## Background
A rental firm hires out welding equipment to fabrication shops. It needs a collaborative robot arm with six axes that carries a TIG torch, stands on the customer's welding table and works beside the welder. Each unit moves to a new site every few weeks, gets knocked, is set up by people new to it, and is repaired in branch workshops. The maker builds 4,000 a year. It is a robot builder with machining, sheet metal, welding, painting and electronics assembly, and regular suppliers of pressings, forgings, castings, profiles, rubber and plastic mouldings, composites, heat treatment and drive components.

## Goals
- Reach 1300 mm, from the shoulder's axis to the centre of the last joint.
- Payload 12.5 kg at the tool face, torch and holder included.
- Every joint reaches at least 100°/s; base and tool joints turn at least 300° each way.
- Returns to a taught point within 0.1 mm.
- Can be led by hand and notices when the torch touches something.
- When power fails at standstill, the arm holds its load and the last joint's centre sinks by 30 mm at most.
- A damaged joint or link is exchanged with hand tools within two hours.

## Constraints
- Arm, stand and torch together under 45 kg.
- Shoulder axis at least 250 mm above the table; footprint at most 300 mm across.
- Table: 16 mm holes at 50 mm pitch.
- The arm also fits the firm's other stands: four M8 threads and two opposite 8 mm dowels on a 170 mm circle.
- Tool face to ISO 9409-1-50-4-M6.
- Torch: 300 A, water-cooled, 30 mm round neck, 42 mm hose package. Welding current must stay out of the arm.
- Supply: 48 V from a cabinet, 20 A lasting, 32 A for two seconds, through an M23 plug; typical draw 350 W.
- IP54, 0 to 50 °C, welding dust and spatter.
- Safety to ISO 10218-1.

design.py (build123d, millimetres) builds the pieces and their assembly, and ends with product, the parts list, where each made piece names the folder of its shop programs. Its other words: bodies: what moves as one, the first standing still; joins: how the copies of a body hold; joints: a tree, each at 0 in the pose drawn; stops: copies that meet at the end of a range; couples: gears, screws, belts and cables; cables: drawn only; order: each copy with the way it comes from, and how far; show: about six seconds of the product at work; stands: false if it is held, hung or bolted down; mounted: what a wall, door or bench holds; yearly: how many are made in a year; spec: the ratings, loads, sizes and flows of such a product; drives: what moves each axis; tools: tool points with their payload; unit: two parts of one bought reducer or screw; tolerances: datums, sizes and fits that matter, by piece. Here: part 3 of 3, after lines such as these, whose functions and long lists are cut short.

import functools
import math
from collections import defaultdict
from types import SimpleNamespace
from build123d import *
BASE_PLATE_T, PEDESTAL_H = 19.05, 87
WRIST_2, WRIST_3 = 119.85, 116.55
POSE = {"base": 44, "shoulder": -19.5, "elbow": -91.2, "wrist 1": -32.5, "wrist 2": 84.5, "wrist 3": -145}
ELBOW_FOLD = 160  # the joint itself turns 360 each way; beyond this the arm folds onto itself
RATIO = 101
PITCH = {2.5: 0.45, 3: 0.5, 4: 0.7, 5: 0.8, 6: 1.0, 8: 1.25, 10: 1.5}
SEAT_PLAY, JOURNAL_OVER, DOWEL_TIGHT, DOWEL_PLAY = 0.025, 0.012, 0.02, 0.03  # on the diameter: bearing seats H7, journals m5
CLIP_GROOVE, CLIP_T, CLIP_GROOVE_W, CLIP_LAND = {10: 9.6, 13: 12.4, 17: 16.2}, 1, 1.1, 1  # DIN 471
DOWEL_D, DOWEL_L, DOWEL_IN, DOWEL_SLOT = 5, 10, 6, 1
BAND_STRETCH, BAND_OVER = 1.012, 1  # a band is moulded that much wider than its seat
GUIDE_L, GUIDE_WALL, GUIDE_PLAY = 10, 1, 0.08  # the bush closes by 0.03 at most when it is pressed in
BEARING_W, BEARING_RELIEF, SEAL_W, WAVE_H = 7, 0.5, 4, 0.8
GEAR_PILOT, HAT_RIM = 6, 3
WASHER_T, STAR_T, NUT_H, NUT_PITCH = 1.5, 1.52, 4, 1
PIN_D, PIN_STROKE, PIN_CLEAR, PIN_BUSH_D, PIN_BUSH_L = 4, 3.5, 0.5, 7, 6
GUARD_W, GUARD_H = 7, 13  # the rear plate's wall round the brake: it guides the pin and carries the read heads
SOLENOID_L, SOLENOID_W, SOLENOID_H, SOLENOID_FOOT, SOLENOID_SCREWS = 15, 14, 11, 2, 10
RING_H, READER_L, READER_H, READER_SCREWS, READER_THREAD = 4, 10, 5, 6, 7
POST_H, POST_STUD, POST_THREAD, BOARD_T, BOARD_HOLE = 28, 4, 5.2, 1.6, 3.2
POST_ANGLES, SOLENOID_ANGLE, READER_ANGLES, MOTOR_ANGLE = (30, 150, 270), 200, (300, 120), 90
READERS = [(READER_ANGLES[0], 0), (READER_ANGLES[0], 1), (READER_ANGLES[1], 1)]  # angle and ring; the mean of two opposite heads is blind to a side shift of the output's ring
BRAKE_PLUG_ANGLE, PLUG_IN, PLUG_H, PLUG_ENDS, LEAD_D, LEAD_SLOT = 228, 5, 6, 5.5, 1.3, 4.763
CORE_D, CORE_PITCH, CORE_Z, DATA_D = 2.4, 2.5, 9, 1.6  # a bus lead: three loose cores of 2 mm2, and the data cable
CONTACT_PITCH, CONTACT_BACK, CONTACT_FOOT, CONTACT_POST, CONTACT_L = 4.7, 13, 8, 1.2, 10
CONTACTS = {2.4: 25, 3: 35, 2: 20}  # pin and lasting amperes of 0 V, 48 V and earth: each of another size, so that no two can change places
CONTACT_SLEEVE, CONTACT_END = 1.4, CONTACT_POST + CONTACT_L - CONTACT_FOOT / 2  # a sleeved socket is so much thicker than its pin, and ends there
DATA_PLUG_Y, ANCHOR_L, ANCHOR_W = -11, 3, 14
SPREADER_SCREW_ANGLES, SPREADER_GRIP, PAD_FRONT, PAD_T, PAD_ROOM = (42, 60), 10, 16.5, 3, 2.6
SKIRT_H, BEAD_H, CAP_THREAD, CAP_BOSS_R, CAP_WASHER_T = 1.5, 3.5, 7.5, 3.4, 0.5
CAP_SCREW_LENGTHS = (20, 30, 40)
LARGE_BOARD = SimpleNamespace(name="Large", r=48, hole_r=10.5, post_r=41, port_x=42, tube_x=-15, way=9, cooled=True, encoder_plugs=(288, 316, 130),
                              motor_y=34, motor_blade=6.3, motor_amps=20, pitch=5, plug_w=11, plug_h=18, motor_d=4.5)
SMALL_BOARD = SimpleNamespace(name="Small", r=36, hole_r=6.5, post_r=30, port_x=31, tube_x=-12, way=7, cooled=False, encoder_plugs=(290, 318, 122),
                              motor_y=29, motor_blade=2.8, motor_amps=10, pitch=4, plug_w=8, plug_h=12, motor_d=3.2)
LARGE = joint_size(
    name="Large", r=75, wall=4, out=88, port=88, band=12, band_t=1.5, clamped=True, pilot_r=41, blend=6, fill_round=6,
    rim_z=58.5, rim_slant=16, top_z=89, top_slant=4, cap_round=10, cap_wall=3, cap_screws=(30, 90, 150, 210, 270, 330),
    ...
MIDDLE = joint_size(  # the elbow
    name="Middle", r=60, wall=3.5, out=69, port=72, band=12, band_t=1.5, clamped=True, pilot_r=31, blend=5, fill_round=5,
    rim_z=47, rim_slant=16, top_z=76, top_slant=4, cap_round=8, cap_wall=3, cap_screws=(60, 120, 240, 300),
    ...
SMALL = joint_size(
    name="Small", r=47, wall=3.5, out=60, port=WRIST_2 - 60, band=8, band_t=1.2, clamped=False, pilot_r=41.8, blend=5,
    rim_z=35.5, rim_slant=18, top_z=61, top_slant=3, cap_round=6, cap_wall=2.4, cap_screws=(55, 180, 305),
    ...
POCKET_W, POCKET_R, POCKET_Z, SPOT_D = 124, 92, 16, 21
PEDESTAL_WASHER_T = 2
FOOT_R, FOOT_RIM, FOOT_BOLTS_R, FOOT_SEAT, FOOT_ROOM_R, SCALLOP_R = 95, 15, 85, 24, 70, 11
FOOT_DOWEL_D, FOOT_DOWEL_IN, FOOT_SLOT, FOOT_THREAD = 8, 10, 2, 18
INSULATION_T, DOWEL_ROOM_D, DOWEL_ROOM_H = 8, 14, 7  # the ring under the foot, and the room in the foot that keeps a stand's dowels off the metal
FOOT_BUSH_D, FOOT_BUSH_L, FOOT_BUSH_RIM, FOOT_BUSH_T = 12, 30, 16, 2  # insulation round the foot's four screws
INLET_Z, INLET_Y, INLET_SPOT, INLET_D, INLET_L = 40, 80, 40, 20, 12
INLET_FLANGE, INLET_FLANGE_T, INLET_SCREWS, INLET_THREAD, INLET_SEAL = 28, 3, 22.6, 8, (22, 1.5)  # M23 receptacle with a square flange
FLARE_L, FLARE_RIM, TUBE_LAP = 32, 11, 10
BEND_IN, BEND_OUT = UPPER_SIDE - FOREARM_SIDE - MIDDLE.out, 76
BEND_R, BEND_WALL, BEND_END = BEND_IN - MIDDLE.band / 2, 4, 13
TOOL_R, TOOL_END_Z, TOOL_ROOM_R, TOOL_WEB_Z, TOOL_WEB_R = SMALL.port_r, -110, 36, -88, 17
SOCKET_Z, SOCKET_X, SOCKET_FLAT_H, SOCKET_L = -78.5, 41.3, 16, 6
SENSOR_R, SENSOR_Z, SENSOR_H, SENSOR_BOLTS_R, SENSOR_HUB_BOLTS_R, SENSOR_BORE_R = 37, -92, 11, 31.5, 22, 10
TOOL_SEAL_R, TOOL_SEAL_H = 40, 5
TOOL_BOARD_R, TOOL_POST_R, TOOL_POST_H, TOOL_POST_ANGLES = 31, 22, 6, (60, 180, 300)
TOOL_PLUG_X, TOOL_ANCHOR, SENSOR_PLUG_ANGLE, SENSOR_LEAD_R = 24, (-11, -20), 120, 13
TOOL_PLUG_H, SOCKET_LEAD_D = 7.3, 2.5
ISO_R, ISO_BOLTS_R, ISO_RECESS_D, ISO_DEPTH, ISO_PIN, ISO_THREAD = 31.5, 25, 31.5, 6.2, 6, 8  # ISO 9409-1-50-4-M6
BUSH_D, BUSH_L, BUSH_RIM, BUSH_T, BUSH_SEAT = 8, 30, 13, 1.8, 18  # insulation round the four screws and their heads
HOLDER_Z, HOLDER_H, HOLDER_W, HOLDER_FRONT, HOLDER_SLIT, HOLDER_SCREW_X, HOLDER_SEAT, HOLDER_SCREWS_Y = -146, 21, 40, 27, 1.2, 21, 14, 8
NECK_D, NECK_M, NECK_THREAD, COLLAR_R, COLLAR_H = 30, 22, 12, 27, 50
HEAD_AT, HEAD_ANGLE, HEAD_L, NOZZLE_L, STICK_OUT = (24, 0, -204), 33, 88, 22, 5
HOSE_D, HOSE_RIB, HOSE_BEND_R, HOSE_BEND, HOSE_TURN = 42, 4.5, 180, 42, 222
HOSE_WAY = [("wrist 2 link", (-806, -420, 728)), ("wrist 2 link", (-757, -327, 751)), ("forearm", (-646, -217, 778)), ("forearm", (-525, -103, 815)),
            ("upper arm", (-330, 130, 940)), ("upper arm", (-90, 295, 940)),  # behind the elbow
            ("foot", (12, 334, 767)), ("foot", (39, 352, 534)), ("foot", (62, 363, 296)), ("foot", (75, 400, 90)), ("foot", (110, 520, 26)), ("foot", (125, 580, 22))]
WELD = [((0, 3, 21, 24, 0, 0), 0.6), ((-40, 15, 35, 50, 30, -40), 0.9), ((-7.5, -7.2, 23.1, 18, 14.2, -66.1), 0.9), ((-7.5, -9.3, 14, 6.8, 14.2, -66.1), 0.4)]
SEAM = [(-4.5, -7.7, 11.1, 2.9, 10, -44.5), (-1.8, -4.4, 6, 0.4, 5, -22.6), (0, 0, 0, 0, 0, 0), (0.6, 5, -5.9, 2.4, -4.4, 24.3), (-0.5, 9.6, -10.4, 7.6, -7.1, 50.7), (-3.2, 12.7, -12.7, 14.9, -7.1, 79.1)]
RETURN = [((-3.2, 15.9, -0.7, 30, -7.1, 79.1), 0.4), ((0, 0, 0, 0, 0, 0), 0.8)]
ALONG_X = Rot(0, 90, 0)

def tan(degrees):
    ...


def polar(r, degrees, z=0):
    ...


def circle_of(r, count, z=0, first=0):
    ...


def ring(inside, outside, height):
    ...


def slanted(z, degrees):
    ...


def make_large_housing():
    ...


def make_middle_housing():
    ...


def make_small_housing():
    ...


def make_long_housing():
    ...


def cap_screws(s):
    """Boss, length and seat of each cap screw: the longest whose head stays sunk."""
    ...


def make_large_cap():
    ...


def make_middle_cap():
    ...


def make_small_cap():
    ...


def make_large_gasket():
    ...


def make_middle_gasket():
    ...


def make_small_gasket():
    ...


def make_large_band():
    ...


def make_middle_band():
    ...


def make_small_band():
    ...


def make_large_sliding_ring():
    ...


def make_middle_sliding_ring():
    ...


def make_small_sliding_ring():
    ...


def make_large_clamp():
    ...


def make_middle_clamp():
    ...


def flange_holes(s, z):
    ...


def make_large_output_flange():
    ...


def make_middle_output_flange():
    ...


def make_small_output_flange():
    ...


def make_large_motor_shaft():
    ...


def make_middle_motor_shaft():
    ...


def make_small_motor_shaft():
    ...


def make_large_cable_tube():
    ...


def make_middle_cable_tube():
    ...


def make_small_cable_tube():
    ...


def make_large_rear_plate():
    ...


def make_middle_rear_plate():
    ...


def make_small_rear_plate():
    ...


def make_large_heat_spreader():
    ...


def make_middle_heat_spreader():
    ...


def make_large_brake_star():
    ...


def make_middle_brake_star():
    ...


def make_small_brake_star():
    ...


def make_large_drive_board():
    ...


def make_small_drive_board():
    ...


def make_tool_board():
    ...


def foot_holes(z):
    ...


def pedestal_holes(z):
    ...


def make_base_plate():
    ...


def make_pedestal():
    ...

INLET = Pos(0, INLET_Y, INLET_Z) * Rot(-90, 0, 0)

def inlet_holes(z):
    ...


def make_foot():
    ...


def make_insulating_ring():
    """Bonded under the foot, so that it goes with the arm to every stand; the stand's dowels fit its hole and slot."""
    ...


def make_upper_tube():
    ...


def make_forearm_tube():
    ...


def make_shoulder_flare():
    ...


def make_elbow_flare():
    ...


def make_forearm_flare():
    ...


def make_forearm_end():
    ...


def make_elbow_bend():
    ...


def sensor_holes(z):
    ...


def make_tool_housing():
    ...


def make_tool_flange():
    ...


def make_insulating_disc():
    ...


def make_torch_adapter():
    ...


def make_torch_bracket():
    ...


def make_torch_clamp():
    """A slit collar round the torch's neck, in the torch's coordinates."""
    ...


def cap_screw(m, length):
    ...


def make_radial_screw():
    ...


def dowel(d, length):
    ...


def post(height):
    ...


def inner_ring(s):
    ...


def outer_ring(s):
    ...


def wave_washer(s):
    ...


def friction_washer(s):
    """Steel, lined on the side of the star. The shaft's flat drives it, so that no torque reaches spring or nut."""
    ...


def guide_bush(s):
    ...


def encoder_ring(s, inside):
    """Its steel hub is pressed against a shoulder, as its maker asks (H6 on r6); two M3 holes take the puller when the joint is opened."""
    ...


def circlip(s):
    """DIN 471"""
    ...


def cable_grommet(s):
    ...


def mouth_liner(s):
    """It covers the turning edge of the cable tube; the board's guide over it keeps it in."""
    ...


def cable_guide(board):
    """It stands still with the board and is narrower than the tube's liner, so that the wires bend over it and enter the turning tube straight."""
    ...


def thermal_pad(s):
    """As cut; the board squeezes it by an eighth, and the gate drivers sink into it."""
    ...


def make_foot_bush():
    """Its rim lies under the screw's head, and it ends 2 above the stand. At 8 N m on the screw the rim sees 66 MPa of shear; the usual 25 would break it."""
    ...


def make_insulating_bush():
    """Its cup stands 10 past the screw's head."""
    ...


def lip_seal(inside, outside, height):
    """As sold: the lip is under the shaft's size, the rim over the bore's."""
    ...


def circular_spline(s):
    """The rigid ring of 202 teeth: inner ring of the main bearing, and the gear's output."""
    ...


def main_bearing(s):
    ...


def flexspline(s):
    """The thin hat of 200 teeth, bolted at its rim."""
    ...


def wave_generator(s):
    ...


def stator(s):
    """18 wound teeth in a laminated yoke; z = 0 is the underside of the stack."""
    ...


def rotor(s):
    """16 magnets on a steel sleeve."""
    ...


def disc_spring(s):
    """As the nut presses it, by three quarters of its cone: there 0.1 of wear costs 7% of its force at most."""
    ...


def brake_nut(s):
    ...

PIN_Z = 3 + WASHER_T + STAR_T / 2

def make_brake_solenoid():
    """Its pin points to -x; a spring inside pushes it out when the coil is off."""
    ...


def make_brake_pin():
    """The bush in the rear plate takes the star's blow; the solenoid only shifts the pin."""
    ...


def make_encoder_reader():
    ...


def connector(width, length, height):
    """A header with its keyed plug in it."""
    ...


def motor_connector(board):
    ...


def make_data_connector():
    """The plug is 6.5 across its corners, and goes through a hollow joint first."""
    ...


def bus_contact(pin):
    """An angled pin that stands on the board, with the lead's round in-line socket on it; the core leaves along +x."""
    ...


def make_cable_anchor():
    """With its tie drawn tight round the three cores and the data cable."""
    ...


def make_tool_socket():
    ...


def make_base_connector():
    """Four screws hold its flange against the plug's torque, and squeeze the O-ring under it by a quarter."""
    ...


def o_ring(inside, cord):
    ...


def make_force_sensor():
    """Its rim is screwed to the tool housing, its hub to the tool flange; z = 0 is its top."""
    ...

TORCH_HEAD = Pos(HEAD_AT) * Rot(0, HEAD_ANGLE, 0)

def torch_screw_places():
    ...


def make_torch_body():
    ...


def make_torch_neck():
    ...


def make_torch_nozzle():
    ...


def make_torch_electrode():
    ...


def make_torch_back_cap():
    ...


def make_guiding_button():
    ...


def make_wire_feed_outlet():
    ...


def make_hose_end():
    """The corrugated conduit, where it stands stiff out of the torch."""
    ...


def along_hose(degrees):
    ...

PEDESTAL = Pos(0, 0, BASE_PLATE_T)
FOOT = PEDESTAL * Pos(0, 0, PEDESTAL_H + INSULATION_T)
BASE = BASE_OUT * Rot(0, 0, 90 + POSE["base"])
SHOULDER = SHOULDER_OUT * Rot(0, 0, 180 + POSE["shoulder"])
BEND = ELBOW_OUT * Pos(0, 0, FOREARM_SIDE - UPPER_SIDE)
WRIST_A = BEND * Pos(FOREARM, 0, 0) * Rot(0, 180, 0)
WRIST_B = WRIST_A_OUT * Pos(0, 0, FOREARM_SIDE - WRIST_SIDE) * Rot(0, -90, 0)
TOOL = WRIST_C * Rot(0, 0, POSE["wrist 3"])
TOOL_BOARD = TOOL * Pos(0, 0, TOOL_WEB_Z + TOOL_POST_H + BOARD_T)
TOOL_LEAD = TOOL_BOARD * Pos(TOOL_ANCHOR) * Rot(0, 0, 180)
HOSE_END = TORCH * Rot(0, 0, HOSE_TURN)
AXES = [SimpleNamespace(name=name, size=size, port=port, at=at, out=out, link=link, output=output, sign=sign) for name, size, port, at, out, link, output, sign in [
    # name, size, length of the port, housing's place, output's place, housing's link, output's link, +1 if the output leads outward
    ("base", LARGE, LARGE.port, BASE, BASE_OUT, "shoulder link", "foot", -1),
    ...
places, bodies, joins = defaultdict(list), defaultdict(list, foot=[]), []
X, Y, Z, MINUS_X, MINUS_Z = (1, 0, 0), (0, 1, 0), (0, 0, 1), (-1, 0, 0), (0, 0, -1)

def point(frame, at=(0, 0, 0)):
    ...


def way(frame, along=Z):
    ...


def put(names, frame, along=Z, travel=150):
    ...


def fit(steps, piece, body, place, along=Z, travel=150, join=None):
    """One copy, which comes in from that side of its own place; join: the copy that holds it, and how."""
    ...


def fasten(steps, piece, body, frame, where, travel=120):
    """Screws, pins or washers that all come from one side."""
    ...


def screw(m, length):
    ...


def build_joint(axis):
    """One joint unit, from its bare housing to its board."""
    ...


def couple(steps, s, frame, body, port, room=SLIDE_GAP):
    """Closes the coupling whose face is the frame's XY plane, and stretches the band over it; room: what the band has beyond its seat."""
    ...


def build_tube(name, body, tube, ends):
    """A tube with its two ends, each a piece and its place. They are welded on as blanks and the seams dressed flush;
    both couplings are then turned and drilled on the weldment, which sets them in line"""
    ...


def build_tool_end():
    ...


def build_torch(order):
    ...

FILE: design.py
def build_robot():
    order, unit = [], {axis.name: build_joint(axis) for axis in AXES}
    seam = lambda axis: axis.out * Pos(0, 0, -axis.size.out)
    port = lambda axis: axis.at * ALONG_X * Pos(0, 0, axis.port)
    mount = lambda group, frame, along: order.extend([group, put([f"@{group['group']}"], frame, along, 30)])
    base, shoulder, elbow, wrist_1, wrist_2, wrist_3 = AXES
    bend_port = BEND * ALONG_X * Pos(0, 0, BEND_OUT)

    fit(order, "Base plate", "foot", Pos())
    fit(order, "Pedestal", "foot", PEDESTAL, travel=30)
    fasten(order, "Pedestal washer", "foot", PEDESTAL, pedestal_holes(POCKET_Z))
    fasten(order, "Pedestal screw, thread lock", "foot", PEDESTAL, pedestal_holes(POCKET_Z + PEDESTAL_WASHER_T))
    for place in circle_of(FOOT_BOLTS_R, 2, PEDESTAL_H - FOOT_DOWEL_IN):
        fit(order, "Foot dowel", "foot", PEDESTAL * place, travel=30, join=("Pedestal-1", "press"))
    insulated = []
    foot = fit(insulated, "Foot", "foot", FOOT)
    fit(insulated, "Insulating ring", "foot", FOOT * Pos(0, 0, -INSULATION_T), MINUS_Z, 30, (foot, "glue"))
    mount({"group": "insulated foot", "steps": insulated}, FOOT, Z)
    fasten(order, "Foot bush", "foot", FOOT, foot_holes(FOOT_SEAT), 50)
    fasten(order, screw(8, 50), "foot", FOOT, foot_holes(FOOT_SEAT + FOOT_BUSH_T))
    fit(order, "Base connector seal", "foot", FOOT * INLET * Pos(0, 0, 0.75 * INLET_SEAL[1] / 2), travel=40)
    fit(order, "Base connector", "foot", FOOT * INLET, travel=40)
    fasten(order, screw(3, 10), "foot", FOOT * INLET, inlet_holes(INLET_FLANGE_T), 40)
    mount(unit["base"], BASE, Z)
    couple(order, LARGE, seam(base), "foot", "Foot-1")
    mount(unit["shoulder"], SHOULDER, Z)
    couple(order, LARGE, seam(shoulder) * Rot(0, 0, 90), "shoulder link", "Large housing-1")
    mount(build_tube("Upper tube", "upper arm", port(shoulder) * Pos(0, 0, FLARE_L), [("Shoulder flare", port(shoulder), LARGE), ("Elbow flare", port(elbow), MIDDLE)]), SHOULDER, X)
    couple(order, LARGE, port(shoulder) * Rot(0, 0, 90), "upper arm", "Large housing-2", room=0)
    mount(unit["elbow"], SHOULDER, X)
    couple(order, MIDDLE, port(elbow), "upper arm", "Middle housing-1", room=0)
    fit(order, "Elbow bend", "forearm", BEND, MINUS_Z, 30)
    couple(order, MIDDLE, seam(elbow), "forearm", "Elbow bend-1")
    mount(build_tube("Forearm tube", "forearm", bend_port * Pos(0, 0, FLARE_L), [("Forearm flare", bend_port, MIDDLE), ("Forearm end", port(wrist_1), SMALL)]), BEND, X)
    couple(order, MIDDLE, bend_port, "forearm", "Elbow bend-1", room=0)
    mount(unit["wrist 1"], BEND, X)
    couple(order, SMALL, port(wrist_1), "forearm", "Small housing-1", room=BAND_OVER)
    mount(unit["wrist 2"], WRIST_A, MINUS_Z)
    couple(order, SMALL, seam(wrist_1), "wrist 1 link", "Long housing-1")
    mount(unit["wrist 3"], WRIST_B, MINUS_Z)
    couple(order, SMALL, seam(wrist_2), "wrist 2 link", "Small housing-2")
    mount(build_tool_end(), TOOL, MINUS_Z)
    couple(order, SMALL, seam(wrist_3), "tool end", "Tool housing-1")
    for axis in AXES:
        s = axis.size
        fit(order, f"{s.name} gasket", axis.link, axis.at * slanted(s.rim_z, s.rim_slant).location, (tan(s.rim_slant), 0, 1), 60)
        fit(order, f"{s.name} cap", axis.link, axis.at, travel=60)
        fasten(order, "Sealing washer", axis.link, axis.at, [seat for _, _, seat in cap_screws(s)], 40)
        for length in CAP_SCREW_LENGTHS:
            if seats := [seat * Pos(0, 0, CAP_WASHER_T) for _, n, seat in cap_screws(s) if n == length]:
                fasten(order, f"Cap screw M3x{length}", axis.link, axis.at, seats, 60)
    build_torch(order)
    return order


order = build_robot()


# ================================================================ cables
def run(body, frame, *stations):
    """Points along a cable: each a place in the frame and the way the cable runs there."""
    return [[body, point(frame, at), way(frame, along)] for at, along in stations]


def backward(points):
    return [[body, at, [-v for v in along]] for body, at, along in points[::-1]]


# The wires of a bus lead lie loose, so that they wind round each other as a joint turns. They pass a hollow joint one by one with their ends on:
# the data cable first, then the cores from the thickest socket down; none needs more than 6.5 of the wrists' 7.
# y, z: its place in the anchor; row: its place where the wires lie side by side; lane: its place in the hollow joint
WIRES = [SimpleNamespace(data=False, d=CORE_D, finish=f"{colour} plastic", y=k * CONTACT_PITCH, z=CORE_Z, row=k * CORE_PITCH, lane=polar(0.7 * CORE_PITCH, 180 - 90 * k)[:2])
         for k, colour in enumerate(("black", "red", "green"), -1)]
WIRES.append(SimpleNamespace(data=True, d=DATA_D, finish="grey plastic", y=-CONTACT_PITCH, z=CORE_Z + (CORE_D + DATA_D) / 2, row=-CORE_PITCH, lane=(DATA_D, 0)))


def through_the_anchor(wire, body, anchor):
    if wire.data:
        start = [((-CONTACT_BACK, DATA_PLUG_Y, PLUG_H), Z), ((4.5 - CONTACT_BACK, DATA_PLUG_Y + 3, wire.z + 1), (0.8, 0.6, 0))]
    else:
        start = [((CONTACT_END - CONTACT_BACK, wire.y, wire.z), X)]
    return run(body, anchor, *start, ((0, wire.y, wire.z), X))


def down_the_tube(axis, wire):
    """From the board's inner terminals through the hollow joint."""
    s, b, (x, y) = axis.size, axis.size.board, wire.lane
    top = s.board_z + BOARD_T
    return (through_the_anchor(wire, axis.link, axis.at * Pos(b.tube_x, 0, top)) + run(axis.link, axis.at, ((x, y, top + wire.z + b.tube_x - x), MINUS_Z))
            + run(axis.output, axis.out, ((x, y, s.end_z), MINUS_Z)))


def out_of_the_port(axis, wire):
    """From the board's outer terminals down past the motor to the side port."""
    s, b, (u, v) = axis.size, axis.size.board, wire.lane
    top, x, bend, above = s.board_z + BOARD_T, max(b.r, s.plate_r) + CORE_D, 5 * CORE_D, wire.z - CORE_Z
    return through_the_anchor(wire, axis.link, axis.at * Pos(b.port_x, 0, top)) + run(
        axis.link, axis.at, ((x + above, wire.y, top + CORE_Z + b.port_x - x), MINUS_Z), ((x, wire.row - above, bend), MINUS_Z), ((x + bend, v, -u), X))


def round_the_edge(body, top, r):
    """A thin lead up past the edge of a board and down into its plug; top: the board's upper face, with x toward the plug."""
    bend = (PLUG_IN + 3) / 2
    return run(body, top, ((r + 3, 0, -0.6), Z), ((r + 3, 0, PLUG_H), Z), ((r + 3 - bend, 0, PLUG_H + bend), MINUS_X), ((r - PLUG_IN, 0, PLUG_H), MINUS_Z))


def joint_leads(axis):
    """Motor, brake and the three read heads, each round the board's edge to its plug. The motor's sleeve also holds its thermistor's pair."""
    s, b = axis.size, axis.size.board
    top, edge = s.board_z + BOARD_T, b.r + b.motor_d / 2 + 3
    turn = lambda a: axis.at * Rot(0, 0, a)
    over = lambda a: round_the_edge(axis.link, turn(a) * Pos(0, 0, top), b.r)
    motor = run(axis.link, turn(MOTOR_ANGLE), ((s.lead_r, 0, s.pot_z - 2.5), Z), ((s.lead_r, 0, s.plate_z), Z), ((edge, 0, top), Z), ((b.motor_y + b.plug_w / 2, 0, top + b.plug_h - 2.5), MINUS_X))
    brake = run(axis.link, axis.solenoid_at, ((SOLENOID_L - 4, 0, SOLENOID_H), Z)) + over(BRAKE_PLUG_ANGLE)
    readers = [run(axis.link, turn(a), ((s.reader_r + READER_L, math.copysign(3, plug - a), s.plate_z + GUARD_H + (k + 0.5) * READER_H), X)) + over(plug) for (a, k), plug in zip(READERS, b.encoder_plugs)]
    return [{"d": b.motor_d, "finish": "orange plastic", "through": motor}, *[{"d": LEAD_D, "finish": "grey plastic", "through": lead} for lead in (brake, *readers)]]


def bus_leads(wire):
    """One wire's seven lengths, from the base connector from board to board; the last lies in a slack loop over the tool board."""
    base, shoulder, elbow, wrist_1, wrist_2, wrist_3 = AXES
    (u, v), (x, y) = wire.lane, TOOL_ANCHOR
    tube, port = lambda axis: down_the_tube(axis, wire), lambda axis: out_of_the_port(axis, wire)
    near, far = wire.row + CONTACT_PITCH - CORE_PITCH, y - wire.y
    loop = run("tool end", TOOL_BOARD, ((x, near, wire.z), MINUS_X), ((x + (far - near) / 2, (far + near) / 2, wire.z), (0, -1, 0)))
    lengths = [tube(base) + run("foot", FOOT, ((u, v, INLET_Z + 35), MINUS_Z), ((u, 35, INLET_Z + v), Y), ((u, INLET_Y - INLET_L, INLET_Z + v), Y)),
               port(base) + backward(tube(shoulder)),
               port(shoulder) + backward(port(elbow)),
               tube(elbow) + run("forearm", BEND, ((u, v, BEND_R - 5), MINUS_Z), ((BEND_R, v, u), X)) + backward(port(wrist_1)),
               tube(wrist_1) + backward(port(wrist_2)),
               tube(wrist_2) + backward(port(wrist_3)),
               tube(wrist_3) + loop + backward(through_the_anchor(wire, "tool end", TOOL_LEAD))]
    return [{"d": wire.d, "finish": wire.finish, "through": points} for points in lengths]


def socket_lead():
    """A slack loop over the tool board: its plug goes lengthwise through the socket's hole, and into the header from above."""
    bend, back, plug_z = 3 * SOCKET_LEAD_D, SOCKET_X - SOCKET_L, TOOL_WEB_Z + TOOL_POST_H + BOARD_T + TOOL_PLUG_H
    near, far, top = TOOL_PLUG_X - 2 * bend, back - bend, plug_z + bend
    return run("tool end", TOOL, ((TOOL_PLUG_X, 0, plug_z), Z), ((TOOL_PLUG_X - bend, 0, top), MINUS_X), ((near, -bend, top), (0, -1, 0)),
               (((near + far) / 2, -bend - (far - near) / 2, (top + SOCKET_Z) / 2), (0.8, 0, -0.6)), ((far, -bend, SOCKET_Z), Y), ((back, 0, SOCKET_Z), X))


def tool_leads():
    turn, under = Rot(0, 0, SENSOR_PLUG_ANGLE), TOOL_WEB_Z + 2
    sensor = run("tool end", TOOL * turn, ((SENSOR_LEAD_R, 0, SENSOR_Z - 0.5), Z), ((SENSOR_LEAD_R + 6.5, 0, under), X), ((TOOL_BOARD_R - 2, 0, under), X))
    return [{"d": SOCKET_LEAD_D, "finish": "black rubber", "through": socket_lead()}, {"d": LEAD_D, "finish": "grey plastic", "through": sensor + round_the_edge("tool end", TOOL_BOARD * turn, TOOL_BOARD_R)}]

def hose():
    """Welding current, argon and water: from the torch round the wrist, over the arm and down behind the base."""
    start = run("tool end", HOSE_END * along_hose(HOSE_BEND), ((0, 0, 0), Z))
    spots = [Vector(*start[0][1]), *[Vector(at) for _, at in HOSE_WAY], Vector(HOSE_WAY[-1][1])]
    rest = [[body, list(at), list((spots[k + 2] - spots[k]).normalized())] for k, (body, at) in enumerate(HOSE_WAY)]
    return {"d": HOSE_D, "finish": "black plastic", "through": start + rest}


# ================================================================ list of pieces
GREY, BLUE, BRIGHT, BLACK = "#a8a196 paint", "#9cc3dc plastic", "aluminium", "#2e2e30 plastic"
WROUGHT, CAST = "aluminium 6061-T6", "aluminium A356"  # the castings go out to a heat treater for T6 before they are machined; that is no step of this shop
# At the joint: lasting and peak N m, degrees a second. The motor's lasting N m and W; the brake's N m and its spring's N;
# grams of gear, stator and rotor. The elbow's lasting torque is what its gear bears as a mean; its motor holds the full payload far out for good.
RATINGS = {
    "Large": SimpleNamespace(rated=280, peak=330, speed=120, motor=3.7, watts=780, brake=5.5, spring=550, gear_g=3100, stator_g=728, rotor_g=312, bearing="ball bearing 6806-2RS, 30 x 42 x 7"),
    "Middle": SimpleNamespace(rated=135, peak=150, speed=180, motor=1.9, watts=600, brake=2.5, spring=310, gear_g=1440, stator_g=430, rotor_g=320, bearing="BEARING 6805"),
    "Small": SimpleNamespace(rated=42, peak=56, speed=180, motor=0.55, watts=170, brake=0.7, spring=104, gear_g=630, stator_g=140, rotor_g=60, bearing="BEARING 6804")}


def made(name, material, finish):
    return {name: {"folder": name.lower().replace(" ", "_"), "material": material, "finish": finish}}


def bought(name, what, finish="steel", grams=None, **more):
    return {name: {"bought": what, "finish": finish, **({"grams": grams} if grams else {}), **more}}


def thread(place, d, depth, male=False, pitch=None):
    return {"male": male, "d": d, "pitch": pitch or PITCH[d], "from": point(place), "to": point(place, (0, 0, -depth))}


def joint_pieces(s):
    n, r = s.name, RATINGS[s.name]
    gear = f"strain wave reducer size {s.gear}, {RATIO}:1, high-torque type, hollow, with crossed roller bearing and lip seal"
    motor = f"frameless brushless motor {2 * s.stator_r} x {s.stack}, 48 V {r.watts} W, {r.motor} N m, with a thermistor in its winding"
    return {
        **made(f"{n} cap", "ASA", BLUE),
        **made(f"{n} housing", CAST, GREY), **made(f"{n} gasket", "rubber EPDM", "black rubber"), **made(f"{n} band", "rubber NBR", "black rubber"),
        **made(f"{n} sliding ring", "PTFE", "dark grey plastic"),
        **(made(f"{n} clamp", "aluminium 7075-T6", BRIGHT) if s.clamped else {}),
        **made(f"{n} output flange", WROUGHT, BRIGHT), **made(f"{n} motor shaft", "alloy steel 42CrMo4", "steel"), **made(f"{n} cable tube", "alloy steel 42CrMo4", "steel"),
        **made(f"{n} rear plate", WROUGHT, BRIGHT), **made(f"{n} brake star", "spring steel", "steel"),
        **bought(f"{n} motor stator", motor, "copper", r.stator_g), **bought(f"{n} motor rotor", motor, "steel", r.rotor_g),
        **bought(f"{n} bearing inner ring", r.bearing), **bought(f"{n} bearing outer ring", r.bearing), **bought(f"{n} wave washer", f"wave washer {s.bearing[1]} mm, spring steel"),
        **bought(f"{n} wave generator", gear, "steel", round(0.18 * r.gear_g)), **bought(f"{n} flexspline", gear, "steel", round(0.05 * r.gear_g)),
        **bought(f"{n} crossed roller bearing", gear, "blackened steel", round(0.4 * r.gear_g)),
        **bought(f"{n} circular spline", gear, "steel", round(0.37 * r.gear_g), threads=[thread(p, s.m, 2 * s.m + 1) for p in flange_holes(s, s.face_z)]),
        **bought(f"{n} shaft seal", f"rotary shaft seal {s.bearing[0]} x {s.seal} x {SEAL_W}, NBR", "black rubber", material="rubber NBR"),
        **bought(f"{n} flange seal", f"rotary lip seal {s.nose[0]} x {s.nose[1]} x {SEAL_W}, NBR", "black rubber", material="rubber NBR"),
        **bought(f"{n} guide bush", f"wrapped plain bush {s.guide} x {s.guide + 2 * GUIDE_WALL} x {GUIDE_L}, steel lined with PTFE"),
        **bought(f"{n} cable grommet", f"rubber grommet for a hole of {s.tube[0] - 2 * s.tube[1]:.0f} mm, NBR", "black rubber", material="rubber NBR"),
        **bought(f"{n} mouth liner", f"flanged nylon cable bush for a hole of {s.tube[0] - 2 * s.tube[1]:.0f} mm", "white plastic", material="PA6"),
        **bought(f"{n} circlip", f"circlip {s.output_ring_d} x {CLIP_T}, DIN 471", "blackened steel", material="spring steel", flexible=True),
        **bought(f"{n} friction washer", f"slip clutch washer {s.thread} x {2 * s.lining_r} x {WASHER_T} with a D bore, steel with a dry lining, friction 0.3", "blackened steel"),
        **bought(f"{n} disc spring", f"disc spring {2 * s.lining_r} x {s.thread}.2 x {s.disc_t}, {s.disc_free} high when free, {r.spring} N, which lets the brake slip at {r.brake} N m", "blackened steel"),
        **bought(f"{n} brake nut", f"self-locking slotted ring nut M{s.thread}x{NUT_PITCH}", threads=[thread(Pos(0, 0, NUT_H), s.thread, NUT_H, pitch=NUT_PITCH)]),
        **bought(f"{n} motor encoder ring", f"incremental magnetic encoder ring {2 * s.ring_r} mm", "blackened steel", round(0.8 * s.ring_r)),
        **bought(f"{n} output encoder ring", f"absolute magnetic encoder ring {2 * s.ring_r} mm, 20 bit", "blackened steel", s.ring_r)}


def cooling_pieces(s):
    return {**made(f"{s.name} heat spreader", WROUGHT, BRIGHT),
            **bought(f"{s.name} thermal pad", f"thermal gap pad, very soft, insulating, 5 W/mK, {PAD_T} thick, adhesive on one side", "grey rubber", material="silicone")}


def board_pieces(b):
    return {**made(f"{b.name} drive board", "FR4", "green plastic"),
            **bought(f"{b.name} cable guide", f"nylon snap bushing for a hole of {2 * b.hole_r:.0f} mm, bore {b.way}", "black plastic", material="PA6", flexible=True),
            **bought(f"{b.name} motor connector", f"keyed blade header and side-entry plug, 3 blades of {b.motor_blade} at {b.pitch} mm, {b.motor_amps} A, and 2 signal pins", "white plastic", round(1.6 * b.pitch))}


def standoff(name, height):
    return bought(name, f"hexagon standoff M3 x {height}, male and female", "brass", material="brass C360", threads=[thread(Pos(), 3, POST_STUD, True), thread(Pos(0, 0, height), 3, POST_THREAD)])


def all_pieces():
    solenoid = f"spring-applied brake solenoid with locking pin, 48 V 1.5 W holding, 1 A for 30 ms to pull in, {PIN_STROKE} mm stroke, spring of 2.5 N"
    torch = "TIG machine torch, 300 A, water-cooled, with its hose package"
    pieces = {
        **made("Base plate", WROUGHT, "#1f1f1f paint"), **made("Pedestal", CAST, "#333231 paint"), **made("Long housing", CAST, GREY), **made("Elbow bend", CAST, GREY), **made("Tool board", "FR4", "green plastic"),
        **made("Insulating disc", "phenolic laminate", "#b9b27c plastic"), **made("Insulating ring", "phenolic laminate", "#b9b27c plastic"),
        **joint_pieces(LARGE), **joint_pieces(MIDDLE), **joint_pieces(SMALL), **board_pieces(LARGE_BOARD), **board_pieces(SMALL_BOARD), **cooling_pieces(LARGE), **cooling_pieces(MIDDLE),
        **bought("Data connector", "JST GH header and plug, 3 poles", "white plastic", 0.3),
        **bought("Cable anchor", "solder-in cable clamp with its tie, strain relief", "black plastic", 0.8),
        **bought("Brake pin bush", f"sintered bronze bush {PIN_D} x {PIN_BUSH_D} x {PIN_BUSH_L}", "bronze", material="sintered bronze"),
        **bought("Brake connector", "JST GH header and plug, 2 poles", "white plastic", 0.3), **bought("Encoder connector", "Molex Pico-Clasp header and latching plug, 6 poles, to 105 C", "white plastic", 0.3),
        **bought("Brake solenoid", solenoid, "zinc steel", 16), **bought("Brake pin", solenoid, "steel", 2.5), **bought("Encoder reader", "magnetic encoder read head, 3.3 V, SPI", "black plastic", 2),
        **bought("Reader spacer", f"spacer sleeve 2.7 x 5 x {READER_H}", BRIGHT, material=WROUGHT), **standoff("Board standoff", POST_H), **standoff("Tool board standoff", TOOL_POST_H),
        **bought("Force sensor", "six-axis force and torque sensor, 300 N, 30 N m, 3.3 V, SPI, with its lead", BRIGHT, 110, threads=[thread(p, 4, 9) for p in sensor_holes(0)]),
        **bought("Tool line connector", "JST GH top-entry header and plug, 8 poles", "white plastic", 0.5),
        **bought("Sensor connector", "JST SH header and plug, 6 poles", "white plastic", 0.3),
        **bought("Tool seal", "rotary lip seal 63 x 80 x 5, NBR", "black rubber", material="rubber NBR"),
        **bought("Tool socket", "M8 flange socket with its gasket, 8 poles, 2 A", "zinc steel", 10),
        **bought("Base connector", "M23 panel connector with a square flange, 48 V 28 A, earth and data", "steel", 70),
        **bought("Base connector seal", "ORING {}x{}".format(*INLET_SEAL), "black rubber", material="rubber NBR"),
        **bought("Insulating bush", f"insulating shoulder bush for M6, {BUSH_L} long, with a cup for the head, glass epoxy", "#b9b27c plastic", 3),
        **bought("Foot bush", f"insulating shoulder bush for M8, {FOOT_BUSH_L} long, glass epoxy", "#b9b27c plastic", 4),
        **bought("Sealing washer", f"nylon sealing washer 3.2 x 6 x {CAP_WASHER_T}", "white plastic", material="PA6"),
        **bought("Torch body", torch, BLACK, 520, threads=[thread(Pos(0, 0, HOLDER_Z - 0.5), NECK_M, NECK_THREAD, True, 1.5), *[thread(p, 4, 11) for p in torch_screw_places()]]),
        **bought("Torch neck", torch, BLACK, 260, threads=[thread(Pos(0, 0, HOLDER_Z - 0.5), NECK_M, NECK_THREAD + 1, False, 1.5), thread(TORCH_HEAD, 10, 9, False, 1),
                                                                            thread(TORCH_HEAD * Pos(0, 0, -HEAD_L), 12, 8, True, 1)]),
        **bought("Torch nozzle", torch, "#e9a9b4 plastic", 9, threads=[thread(Pos(), 12, 9, False, 1)]),
        **bought("Torch electrode", torch), **bought("Torch back cap", torch, "#55555a plastic", 6, threads=[thread(Pos(), 10, 8, True, 1)]),
        **bought("Hose end", torch, "black plastic", 150),
        **bought("Guiding button", torch, "zinc steel", 6), **bought("Wire feed outlet", torch, "zinc steel", 5),
        **bought("Dowel", f"ISO2338 {DOWEL_D}x{DOWEL_L}"), **bought("Foot dowel", f"ISO2338 {FOOT_DOWEL_D}x{2 * FOOT_DOWEL_IN}"), **bought("Tool dowel", f"ISO2338 {ISO_PIN}x10"),
        **bought("Pedestal washer", "ISO7089 M10"),
        **bought("Countersunk screw, thread lock", "ISO10642 M3x8"), **bought("Pedestal screw, thread lock", "ISO4762 M10x35"), **bought("Torch screw", "ISO4762 M4x10", "zinc steel")}
    for name in ("Foot", "Upper tube", "Shoulder flare", "Elbow flare", "Forearm flare", "Forearm tube", "Forearm end", "Tool housing", "Tool flange", "Torch adapter", "Torch bracket", "Torch clamp"):
        pieces |= made(name, WROUGHT, BRIGHT)
    for pin, amps in CONTACTS.items():
        pieces |= bought(f"Bus contact {pin}", f"angled board pin terminal {pin} mm with its sprung in-line crimp socket, sleeved to {pin + CONTACT_SLEEVE:.1f} across, {amps} A", "white plastic", round(0.4 * pin, 1))
    for name in places:
        if name.startswith(("Screw M", "Cap screw M")):
            pieces |= bought(name, "ISO4762 M" + name.split(" M")[1].split(",")[0], "zinc steel")
    return pieces


def show():
    moves = lambda rows, **more: [{"move": dict(zip(POSE, angles)), "seconds": seconds, **more} for angles, seconds in rows]
    brakes = [{"move": {f"{name} brake": at for name in POSE}, "seconds": 0.2} for at in (PIN_STROKE, 0)]
    return moves(WELD) + moves([(angles, 0.45) for angles in SEAM], steady=True) + moves(RETURN) + brakes


def all_joints():
    joints = []
    for a in AXES:
        inner, outer = (a.link, a.output)[::a.sign]
        limit = ELBOW_FOLD if a.name == "elbow" else 360
        line = {"at": point(a.at, (0, 0, a.size.seat_z)), "axis": way(a.at)}
        joints.append({"name": a.name, "type": "hinge", "on": inner, "moves": outer, **line, "range": [-limit - POSE[a.name], limit - POSE[a.name]]})
        joints.append({"name": f"{a.name} rotor", "type": "hinge", "on": a.link, "moves": f"{a.name} rotor", **line})
        joints.append({"name": f"{a.name} brake slip", "type": "hinge", "on": f"{a.name} rotor", "moves": f"{a.name} brake star", **line, "at": point(a.at, (0, 0, a.size.star_z)), "holds_by": a.clutch})
        joints.append({"name": f"{a.name} brake", "type": "slide", "on": a.link, "moves": f"{a.name} brake pin", "at": point(a.solenoid_at, (0, 0, PIN_Z)), "axis": way(a.solenoid_at, MINUS_X),
                       "range": [0, PIN_STROKE], "holds_by": a.brake})  # the coil holds the pin in, as drawn, and the solenoid's spring holds it out
    return joints


def close_fits():
    """Bearing seat and stator bore run true to the gear's seat and pilot; the encoder rings' seats, and the guide bush's seat and neck, are held close."""
    out = {}
    for name, s in (("Large", LARGE), ("Middle", MIDDLE), ("Small", SMALL), ("Long", SMALL)):
        datums = [[-s.pitch_r, 0, s.seat_z], [-s.gear_r, 0, s.seat_z - GEAR_PILOT / 2]]
        bores = [[-(s.bearing[1] + SEAT_PLAY) / 2, 0, s.front_z + BEARING_W / 2], [-s.stator_r, 0, s.stack_z + s.stack / 2]]
        out[f"{name} housing"] = {"general": "ISO 2768-mK", "datums": datums, "features": [{"at": at, "position": 0.03} for at in bores]}
        bush_z = s.guide_z + GUIDE_L / 2
        out[f"{s.name} cable tube"] = {"general": "ISO 2768-mK", "features": [{"at": [s.output_seat_d / 2, 0, s.clip_z - RING_H / 2 - s.tube_z], "size": "js6"},
                                                                              {"at": [(s.guide - GUIDE_PLAY) / 2, 0, bush_z - s.tube_z], "size": "js6", "ra": 0.4}]}
        out[f"{s.name} motor shaft"] = {"general": "ISO 2768-mK", "features": [{"at": [s.motor_seat_d / 2, 0, s.ring_z + RING_H / 2], "size": "js6"},
                                                                               {"at": [s.guide / 2 + GUIDE_WALL, 0, bush_z], "size": "H7"}]}
    return out


def placed(piece, shape):
    return [place * shape for place in places[piece]]


if __name__ == "__main__":
    assembly = Compound(children=[
        *placed("Base plate", make_base_plate()),  # Base plate
        *placed("Pedestal", make_pedestal()),  # Pedestal
        *placed("Foot", make_foot()),  # Foot
        *placed("Insulating ring", make_insulating_ring()),  # Insulating ring
        *placed("Foot bush", make_foot_bush()),  # Foot bush
        *placed("Upper tube", make_upper_tube()),  # Upper tube
        *placed("Shoulder flare", make_shoulder_flare()),  # Shoulder flare
        *placed("Elbow flare", make_elbow_flare()),  # Elbow flare
        *placed("Elbow bend", make_elbow_bend()),  # Elbow bend
        *placed("Forearm flare", make_forearm_flare()),  # Forearm flare
        *placed("Forearm tube", make_forearm_tube()),  # Forearm tube
        *placed("Forearm end", make_forearm_end()),  # Forearm end
        *placed("Long housing", make_long_housing()),  # Long housing
        *placed("Large housing", make_large_housing()),  # Large housing
        *placed("Large cap", make_large_cap()),  # Large cap
        *placed("Large gasket", make_large_gasket()),  # Large gasket
        *placed("Large band", make_large_band()),  # Large band
        *placed("Large sliding ring", make_large_sliding_ring()),  # Large sliding ring
        *placed("Large clamp", make_large_clamp()),  # Large clamp
        *placed("Large output flange", make_large_output_flange()),  # Large output flange
        *placed("Large motor shaft", make_large_motor_shaft()),  # Large motor shaft
        *placed("Large cable tube", make_large_cable_tube()),  # Large cable tube
        *placed("Large rear plate", make_large_rear_plate()),  # Large rear plate
        *placed("Large brake star", make_large_brake_star()),  # Large brake star
        *placed("Large motor stator", stator(LARGE)),  # Large motor stator
        *placed("Large motor rotor", rotor(LARGE)),  # Large motor rotor
        *placed("Large bearing inner ring", inner_ring(LARGE)),  # Large bearing inner ring
        *placed("Large bearing outer ring", outer_ring(LARGE)),  # Large bearing outer ring
        *placed("Large wave washer", wave_washer(LARGE)),  # Large wave washer
        *placed("Large wave generator", wave_generator(LARGE)),  # Large wave generator
        *placed("Large flexspline", flexspline(LARGE)),  # Large flexspline
        *placed("Large circular spline", circular_spline(LARGE)),  # Large circular spline
        *placed("Large crossed roller bearing", main_bearing(LARGE)),  # Large crossed roller bearing
        *placed("Large shaft seal", lip_seal(LARGE.bearing[0], LARGE.seal, SEAL_W)),  # Large shaft seal
        *placed("Large flange seal", lip_seal(*LARGE.nose, SEAL_W)),  # Large flange seal
        *placed("Large guide bush", guide_bush(LARGE)),  # Large guide bush
        *placed("Large cable grommet", cable_grommet(LARGE)),  # Large cable grommet
        *placed("Large mouth liner", mouth_liner(LARGE)),  # Large mouth liner
        *placed("Large circlip", circlip(LARGE)),  # Large circlip
        *placed("Large friction washer", friction_washer(LARGE)),  # Large friction washer
        *placed("Large disc spring", disc_spring(LARGE)),  # Large disc spring
        *placed("Large brake nut", brake_nut(LARGE)),  # Large brake nut
        *placed("Large motor encoder ring", encoder_ring(LARGE, LARGE.motor_ring_d)),  # Large motor encoder ring
        *placed("Large output encoder ring", encoder_ring(LARGE, LARGE.output_ring_d)),  # Large output encoder ring
        *placed("Middle housing", make_middle_housing()),  # Middle housing
        *placed("Middle cap", make_middle_cap()),  # Middle cap
        *placed("Middle gasket", make_middle_gasket()),  # Middle gasket
        *placed("Middle band", make_middle_band()),  # Middle band
        *placed("Middle sliding ring", make_middle_sliding_ring()),  # Middle sliding ring
        *placed("Middle clamp", make_middle_clamp()),  # Middle clamp
        *placed("Middle output flange", make_middle_output_flange()),  # Middle output flange
        *placed("Middle motor shaft", make_middle_motor_shaft()),  # Middle motor shaft
        *placed("Middle cable tube", make_middle_cable_tube()),  # Middle cable tube
        *placed("Middle rear plate", make_middle_rear_plate()),  # Middle rear plate
        *placed("Middle brake star", make_middle_brake_star()),  # Middle brake star
        *placed("Middle motor stator", stator(MIDDLE)),  # Middle motor stator
        *placed("Middle motor rotor", rotor(MIDDLE)),  # Middle motor rotor
        *placed("Middle bearing inner ring", inner_ring(MIDDLE)),  # Middle bearing inner ring
        *placed("Middle bearing outer ring", outer_ring(MIDDLE)),  # Middle bearing outer ring
        *placed("Middle wave washer", wave_washer(MIDDLE)),  # Middle wave washer
        *placed("Middle wave generator", wave_generator(MIDDLE)),  # Middle wave generator
        *placed("Middle flexspline", flexspline(MIDDLE)),  # Middle flexspline
        *placed("Middle circular spline", circular_spline(MIDDLE)),  # Middle circular spline
        *placed("Middle crossed roller bearing", main_bearing(MIDDLE)),  # Middle crossed roller bearing
        *placed("Middle shaft seal", lip_seal(MIDDLE.bearing[0], MIDDLE.seal, SEAL_W)),  # Middle shaft seal
        *placed("Middle flange seal", lip_seal(*MIDDLE.nose, SEAL_W)),  # Middle flange seal
        *placed("Middle guide bush", guide_bush(MIDDLE)),  # Middle guide bush
        *placed("Middle cable grommet", cable_grommet(MIDDLE)),  # Middle cable grommet
        *placed("Middle mouth liner", mouth_liner(MIDDLE)),  # Middle mouth liner
        *placed("Middle circlip", circlip(MIDDLE)),  # Middle circlip
        *placed("Middle friction washer", friction_washer(MIDDLE)),  # Middle friction washer
        *placed("Middle disc spring", disc_spring(MIDDLE)),  # Middle disc spring
        *placed("Middle brake nut", brake_nut(MIDDLE)),  # Middle brake nut
        *placed("Middle motor encoder ring", encoder_ring(MIDDLE, MIDDLE.motor_ring_d)),  # Middle motor encoder ring
        *placed("Middle output encoder ring", encoder_ring(MIDDLE, MIDDLE.output_ring_d)),  # Middle output encoder ring
        *placed("Small housing", make_small_housing()),  # Small housing
        *placed("Small cap", make_small_cap()),  # Small cap
        *placed("Small gasket", make_small_gasket()),  # Small gasket
        *placed("Small band", make_small_band()),  # Small band
        *placed("Small sliding ring", make_small_sliding_ring()),  # Small sliding ring
        *placed("Small output flange", make_small_output_flange()),  # Small output flange
        *placed("Small motor shaft", make_small_motor_shaft()),  # Small motor shaft
        *placed("Small cable tube", make_small_cable_tube()),  # Small cable tube
        *placed("Small rear plate", make_small_rear_plate()),  # Small rear plate
        *placed("Small brake star", make_small_brake_star()),  # Small brake star
        *placed("Small motor stator", stator(SMALL)),  # Small motor stator
        *placed("Small motor rotor", rotor(SMALL)),  # Small motor rotor
        *placed("Small bearing inner ring", inner_ring(SMALL)),  # Small bearing inner ring
        *placed("Small bearing outer ring", outer_ring(SMALL)),  # Small bearing outer ring
        *placed("Small wave washer", wave_washer(SMALL)),  # Small wave washer
        *placed("Small wave generator", wave_generator(SMALL)),  # Small wave generator
        *placed("Small flexspline", flexspline(SMALL)),  # Small flexspline
        *placed("Small circular spline", circular_spline(SMALL)),  # Small circular spline
        *placed("Small crossed roller bearing", main_bearing(SMALL)),  # Small crossed roller bearing
        *placed("Small shaft seal", lip_seal(SMALL.bearing[0], SMALL.seal, SEAL_W)),  # Small shaft seal
        *placed("Small flange seal", lip_seal(*SMALL.nose, SEAL_W)),  # Small flange seal
        *placed("Small guide bush", guide_bush(SMALL)),  # Small guide bush
        *placed("Small cable grommet", cable_grommet(SMALL)),  # Small cable grommet
        *placed("Small mouth liner", mouth_liner(SMALL)),  # Small mouth liner
        *placed("Small circlip", circlip(SMALL)),  # Small circlip
        *placed("Small friction washer", friction_washer(SMALL)),  # Small friction washer
        *placed("Small disc spring", disc_spring(SMALL)),  # Small disc spring
        *placed("Small brake nut", brake_nut(SMALL)),  # Small brake nut
        *placed("Small motor encoder ring", encoder_ring(SMALL, SMALL.motor_ring_d)),  # Small motor encoder ring
        *placed("Small output encoder ring", encoder_ring(SMALL, SMALL.output_ring_d)),  # Small output encoder ring
        *placed("Large drive board", make_large_drive_board()),  # Large drive board
        *placed("Small drive board", make_small_drive_board()),  # Small drive board
        *placed("Large motor connector", motor_connector(LARGE_BOARD)),  # Large motor connector
        *placed("Small motor connector", motor_connector(SMALL_BOARD)),  # Small motor connector
        *placed("Large heat spreader", make_large_heat_spreader()),  # Large heat spreader
        *placed("Middle heat spreader", make_middle_heat_spreader()),  # Middle heat spreader
        *placed("Large thermal pad", thermal_pad(LARGE)),  # Large thermal pad
        *placed("Middle thermal pad", thermal_pad(MIDDLE)),  # Middle thermal pad
        *placed("Large cable guide", cable_guide(LARGE_BOARD)),  # Large cable guide
        *placed("Small cable guide", cable_guide(SMALL_BOARD)),  # Small cable guide
        *placed("Bus contact 3", bus_contact(3)),  # Bus contact 3
        *placed("Bus contact 2.4", bus_contact(2.4)),  # Bus contact 2.4
        *placed("Bus contact 2", bus_contact(2)),  # Bus contact 2
        *placed("Cable anchor", make_cable_anchor()),  # Cable anchor
        *placed("Data connector", make_data_connector()),  # Data connector
        *placed("Brake connector", connector(4.5, 5.8, PLUG_H)),  # Brake connector
        *placed("Encoder connector", connector(5, 8, PLUG_H)),  # Encoder connector
        *placed("Brake solenoid", make_brake_solenoid()),  # Brake solenoid
        *placed("Brake pin", make_brake_pin()),  # Brake pin
        *placed("Brake pin bush", ring(PIN_D, PIN_BUSH_D + 0.03, PIN_BUSH_L)),  # Brake pin bush
        *placed("Encoder reader", make_encoder_reader()),  # Encoder reader
        *placed("Reader spacer", ring(2.7, 5, READER_H)),  # Reader spacer
        *placed("Board standoff", post(POST_H)),  # Board standoff
        *placed("Tool housing", make_tool_housing()),  # Tool housing
        *placed("Tool flange", make_tool_flange()),  # Tool flange
        *placed("Force sensor", make_force_sensor()),  # Force sensor
        *placed("Tool board", make_tool_board()),  # Tool board
        *placed("Tool board standoff", post(TOOL_POST_H)),  # Tool board standoff
        *placed("Tool line connector", connector(6, 13.3, TOOL_PLUG_H)),  # Tool line connector
        *placed("Sensor connector", connector(4.5, 8, PLUG_H)),  # Sensor connector
        *placed("Tool seal", lip_seal(2 * ISO_R, 2 * TOOL_SEAL_R, TOOL_SEAL_H)),  # Tool seal
        *placed("Tool socket", make_tool_socket()),  # Tool socket
        *placed("Base connector", make_base_connector()),  # Base connector
        *placed("Base connector seal", o_ring(*INLET_SEAL)),  # Base connector seal
        *placed("Insulating disc", make_insulating_disc()),  # Insulating disc
        *placed("Insulating bush", make_insulating_bush()),  # Insulating bush
        *placed("Torch adapter", make_torch_adapter()),  # Torch adapter
        *placed("Torch bracket", make_torch_bracket()),  # Torch bracket
        *placed("Torch clamp", make_torch_clamp()),  # Torch clamp
        *placed("Torch body", make_torch_body()),  # Torch body
        *placed("Torch neck", make_torch_neck()),  # Torch neck
        *placed("Torch nozzle", make_torch_nozzle()),  # Torch nozzle
        *placed("Torch electrode", make_torch_electrode()),  # Torch electrode
        *placed("Torch back cap", make_torch_back_cap()),  # Torch back cap
        *placed("Hose end", make_hose_end()),  # Hose end
        *placed("Guiding button", make_guiding_button()),  # Guiding button
        *placed("Wire feed outlet", make_wire_feed_outlet()),  # Wire feed outlet
        *placed("Dowel", dowel(DOWEL_D, DOWEL_L)),  # Dowel
        *placed("Foot dowel", dowel(FOOT_DOWEL_D, 2 * FOOT_DOWEL_IN)),  # Foot dowel
        *placed("Tool dowel", dowel(ISO_PIN, 10)),  # Tool dowel
        *placed("Countersunk screw, thread lock", make_radial_screw()),  # Countersunk screw, thread lock
        *placed("Sealing washer", ring(3.2, 6, CAP_WASHER_T)),  # Sealing washer
        *placed("Pedestal washer", ring(10.5, 20, PEDESTAL_WASHER_T)),  # Pedestal washer
        *placed("Pedestal screw, thread lock", cap_screw(10, 35)),  # Pedestal screw, thread lock
        *placed("Torch screw", cap_screw(4, 10)),  # Torch screw
        *placed("Cap screw M3x20", cap_screw(3, 20)),  # Cap screw M3x20
        *placed("Cap screw M3x30", cap_screw(3, 30)),  # Cap screw M3x30
        *placed("Cap screw M3x40", cap_screw(3, 40)),  # Cap screw M3x40
        *placed("Screw M2.5x6, thread lock", cap_screw(2.5, 6)),  # Screw M2.5x6, thread lock
        *placed("Screw M2.5x16, thread lock", cap_screw(2.5, 16)),  # Screw M2.5x16, thread lock
        *placed("Screw M3x6, thread lock", cap_screw(3, 6)),  # Screw M3x6, thread lock
        *placed("Screw M3x10, thread lock", cap_screw(3, 10)),  # Screw M3x10, thread lock
        *placed("Screw M3x25, thread lock", cap_screw(3, 25)),  # Screw M3x25, thread lock
        *placed("Screw M4x12, thread lock", cap_screw(4, 12)),  # Screw M4x12, thread lock
        *placed("Screw M4x20, thread lock", cap_screw(4, 20)),  # Screw M4x20, thread lock
        *placed("Screw M4x30, thread lock", cap_screw(4, 30)),  # Screw M4x30, thread lock
        *placed("Screw M5x16, thread lock", cap_screw(5, 16)),  # Screw M5x16, thread lock
        *placed("Screw M5x25, thread lock", cap_screw(5, 25)),  # Screw M5x25, thread lock
        *placed("Screw M5x35, thread lock", cap_screw(5, 35)),  # Screw M5x35, thread lock
        *placed("Screw M6x40, thread lock", cap_screw(6, 40)),  # Screw M6x40, thread lock
        *placed("Screw M6x50, thread lock", cap_screw(6, 50)),  # Screw M6x50, thread lock
        *placed("Screw M8x50, thread lock", cap_screw(8, 50)),  # Screw M8x50, thread lock
    ])


product = {
    "name": "Collaborative welding robot arm, six axes",
    "yearly": 4000,
    "pieces": all_pieces(),
    "bodies": dict(bodies),
    "joins": joins,
    "joints": all_joints(),
    "stops": [{"joint": f"{a.name} brake", "at": at, "between": a.brake} for a in AXES for at in (0, PIN_STROKE)],
    "couples": [{"follows": f"{a.name} rotor", "drive": a.name, "ratio": a.sign * RATIO, "between": [a.cam, a.driven], "unit": True} for a in AXES],
    "drives": [{"joint": a.name, "by": [a.stator, a.rotor], "rated": r.rated, "peak": r.peak, "speed": r.speed, "brake": True} for a in AXES for r in [RATINGS[a.size.name]]],
    "tools": [{"on": "Tool flange-1", "at": point(TOOL, (0, 0, -WRIST_3)), "payload_kg": 12.5}],  # holder and torch count toward it
    # Rails: 48 V, 20 A lasting and 32 A for two seconds, behind the cabinet's 20 A electronic breaker; mains and braking resistor are there too.
    # Earth: each board's earth contacts lie on two of its posts (one in the tool end), and so bond every link past the bearings.
    # Each drive board has a 2 A fuse for its brake and converters: 12 V, 0.2 A for the gate drivers, 3.3 V, 0.15 A for processors and encoders.
    # Motors: base and shoulder (17 A lasting, 20 peak) and elbow (13, 14) on the bridge of their large drive board, the wrists (4, 5.5) on that
    #   of their small one, each with its thermistor by its own lead to the motor connector.
    # Brakes: each solenoid by its lead on two switches in series, one for each processor; without power its spring sets the pin.
    # Encoders: three read heads a joint, each by its lead: motor and output to the drive processor, the opposite output head to the monitor.
    #   The output's angle is checked against the motor's, divided by the ratio, so a ring that slipped would stop the arm.
    # Force sensor: its lead to the tool board's sensor connector. Tool socket: its lead to the tool board's line connector.
    # Stop: at the pendant's button the cabinet slows the arm and then opens the 48 V, so that bridges go dead and all brakes fall in.
    #   Each board's monitor checks angle, speed and current for itself; it can cut the gate supply, drop the brake and pull the stop line.
    # Torch and guiding button: through the hose package only, insulated from the arm.
    "cables": [hose(), *[lead for wire in WIRES for lead in bus_leads(wire)], *tool_leads(), *[lead for a in AXES for lead in joint_leads(a)]],
    "order": order,
    "show": show(),
    "tolerances": close_fits(),
    "spec": {"grams": 40800, "volts": 48, "watts": 350, "ip": 54, "celsius": [0, 50],
             "loads": [{"on": "Tool flange-1", "newtons": 123, "way": [0, 0, -1]}],
             "mates": [["Foot-1", "PCD 170"], ["Tool flange-1", "PCD 50"]]},
    "stands": False,
    "mounted": ["Base plate-1"],  # by four of the table's own bolts, before the pedestal goes on
}
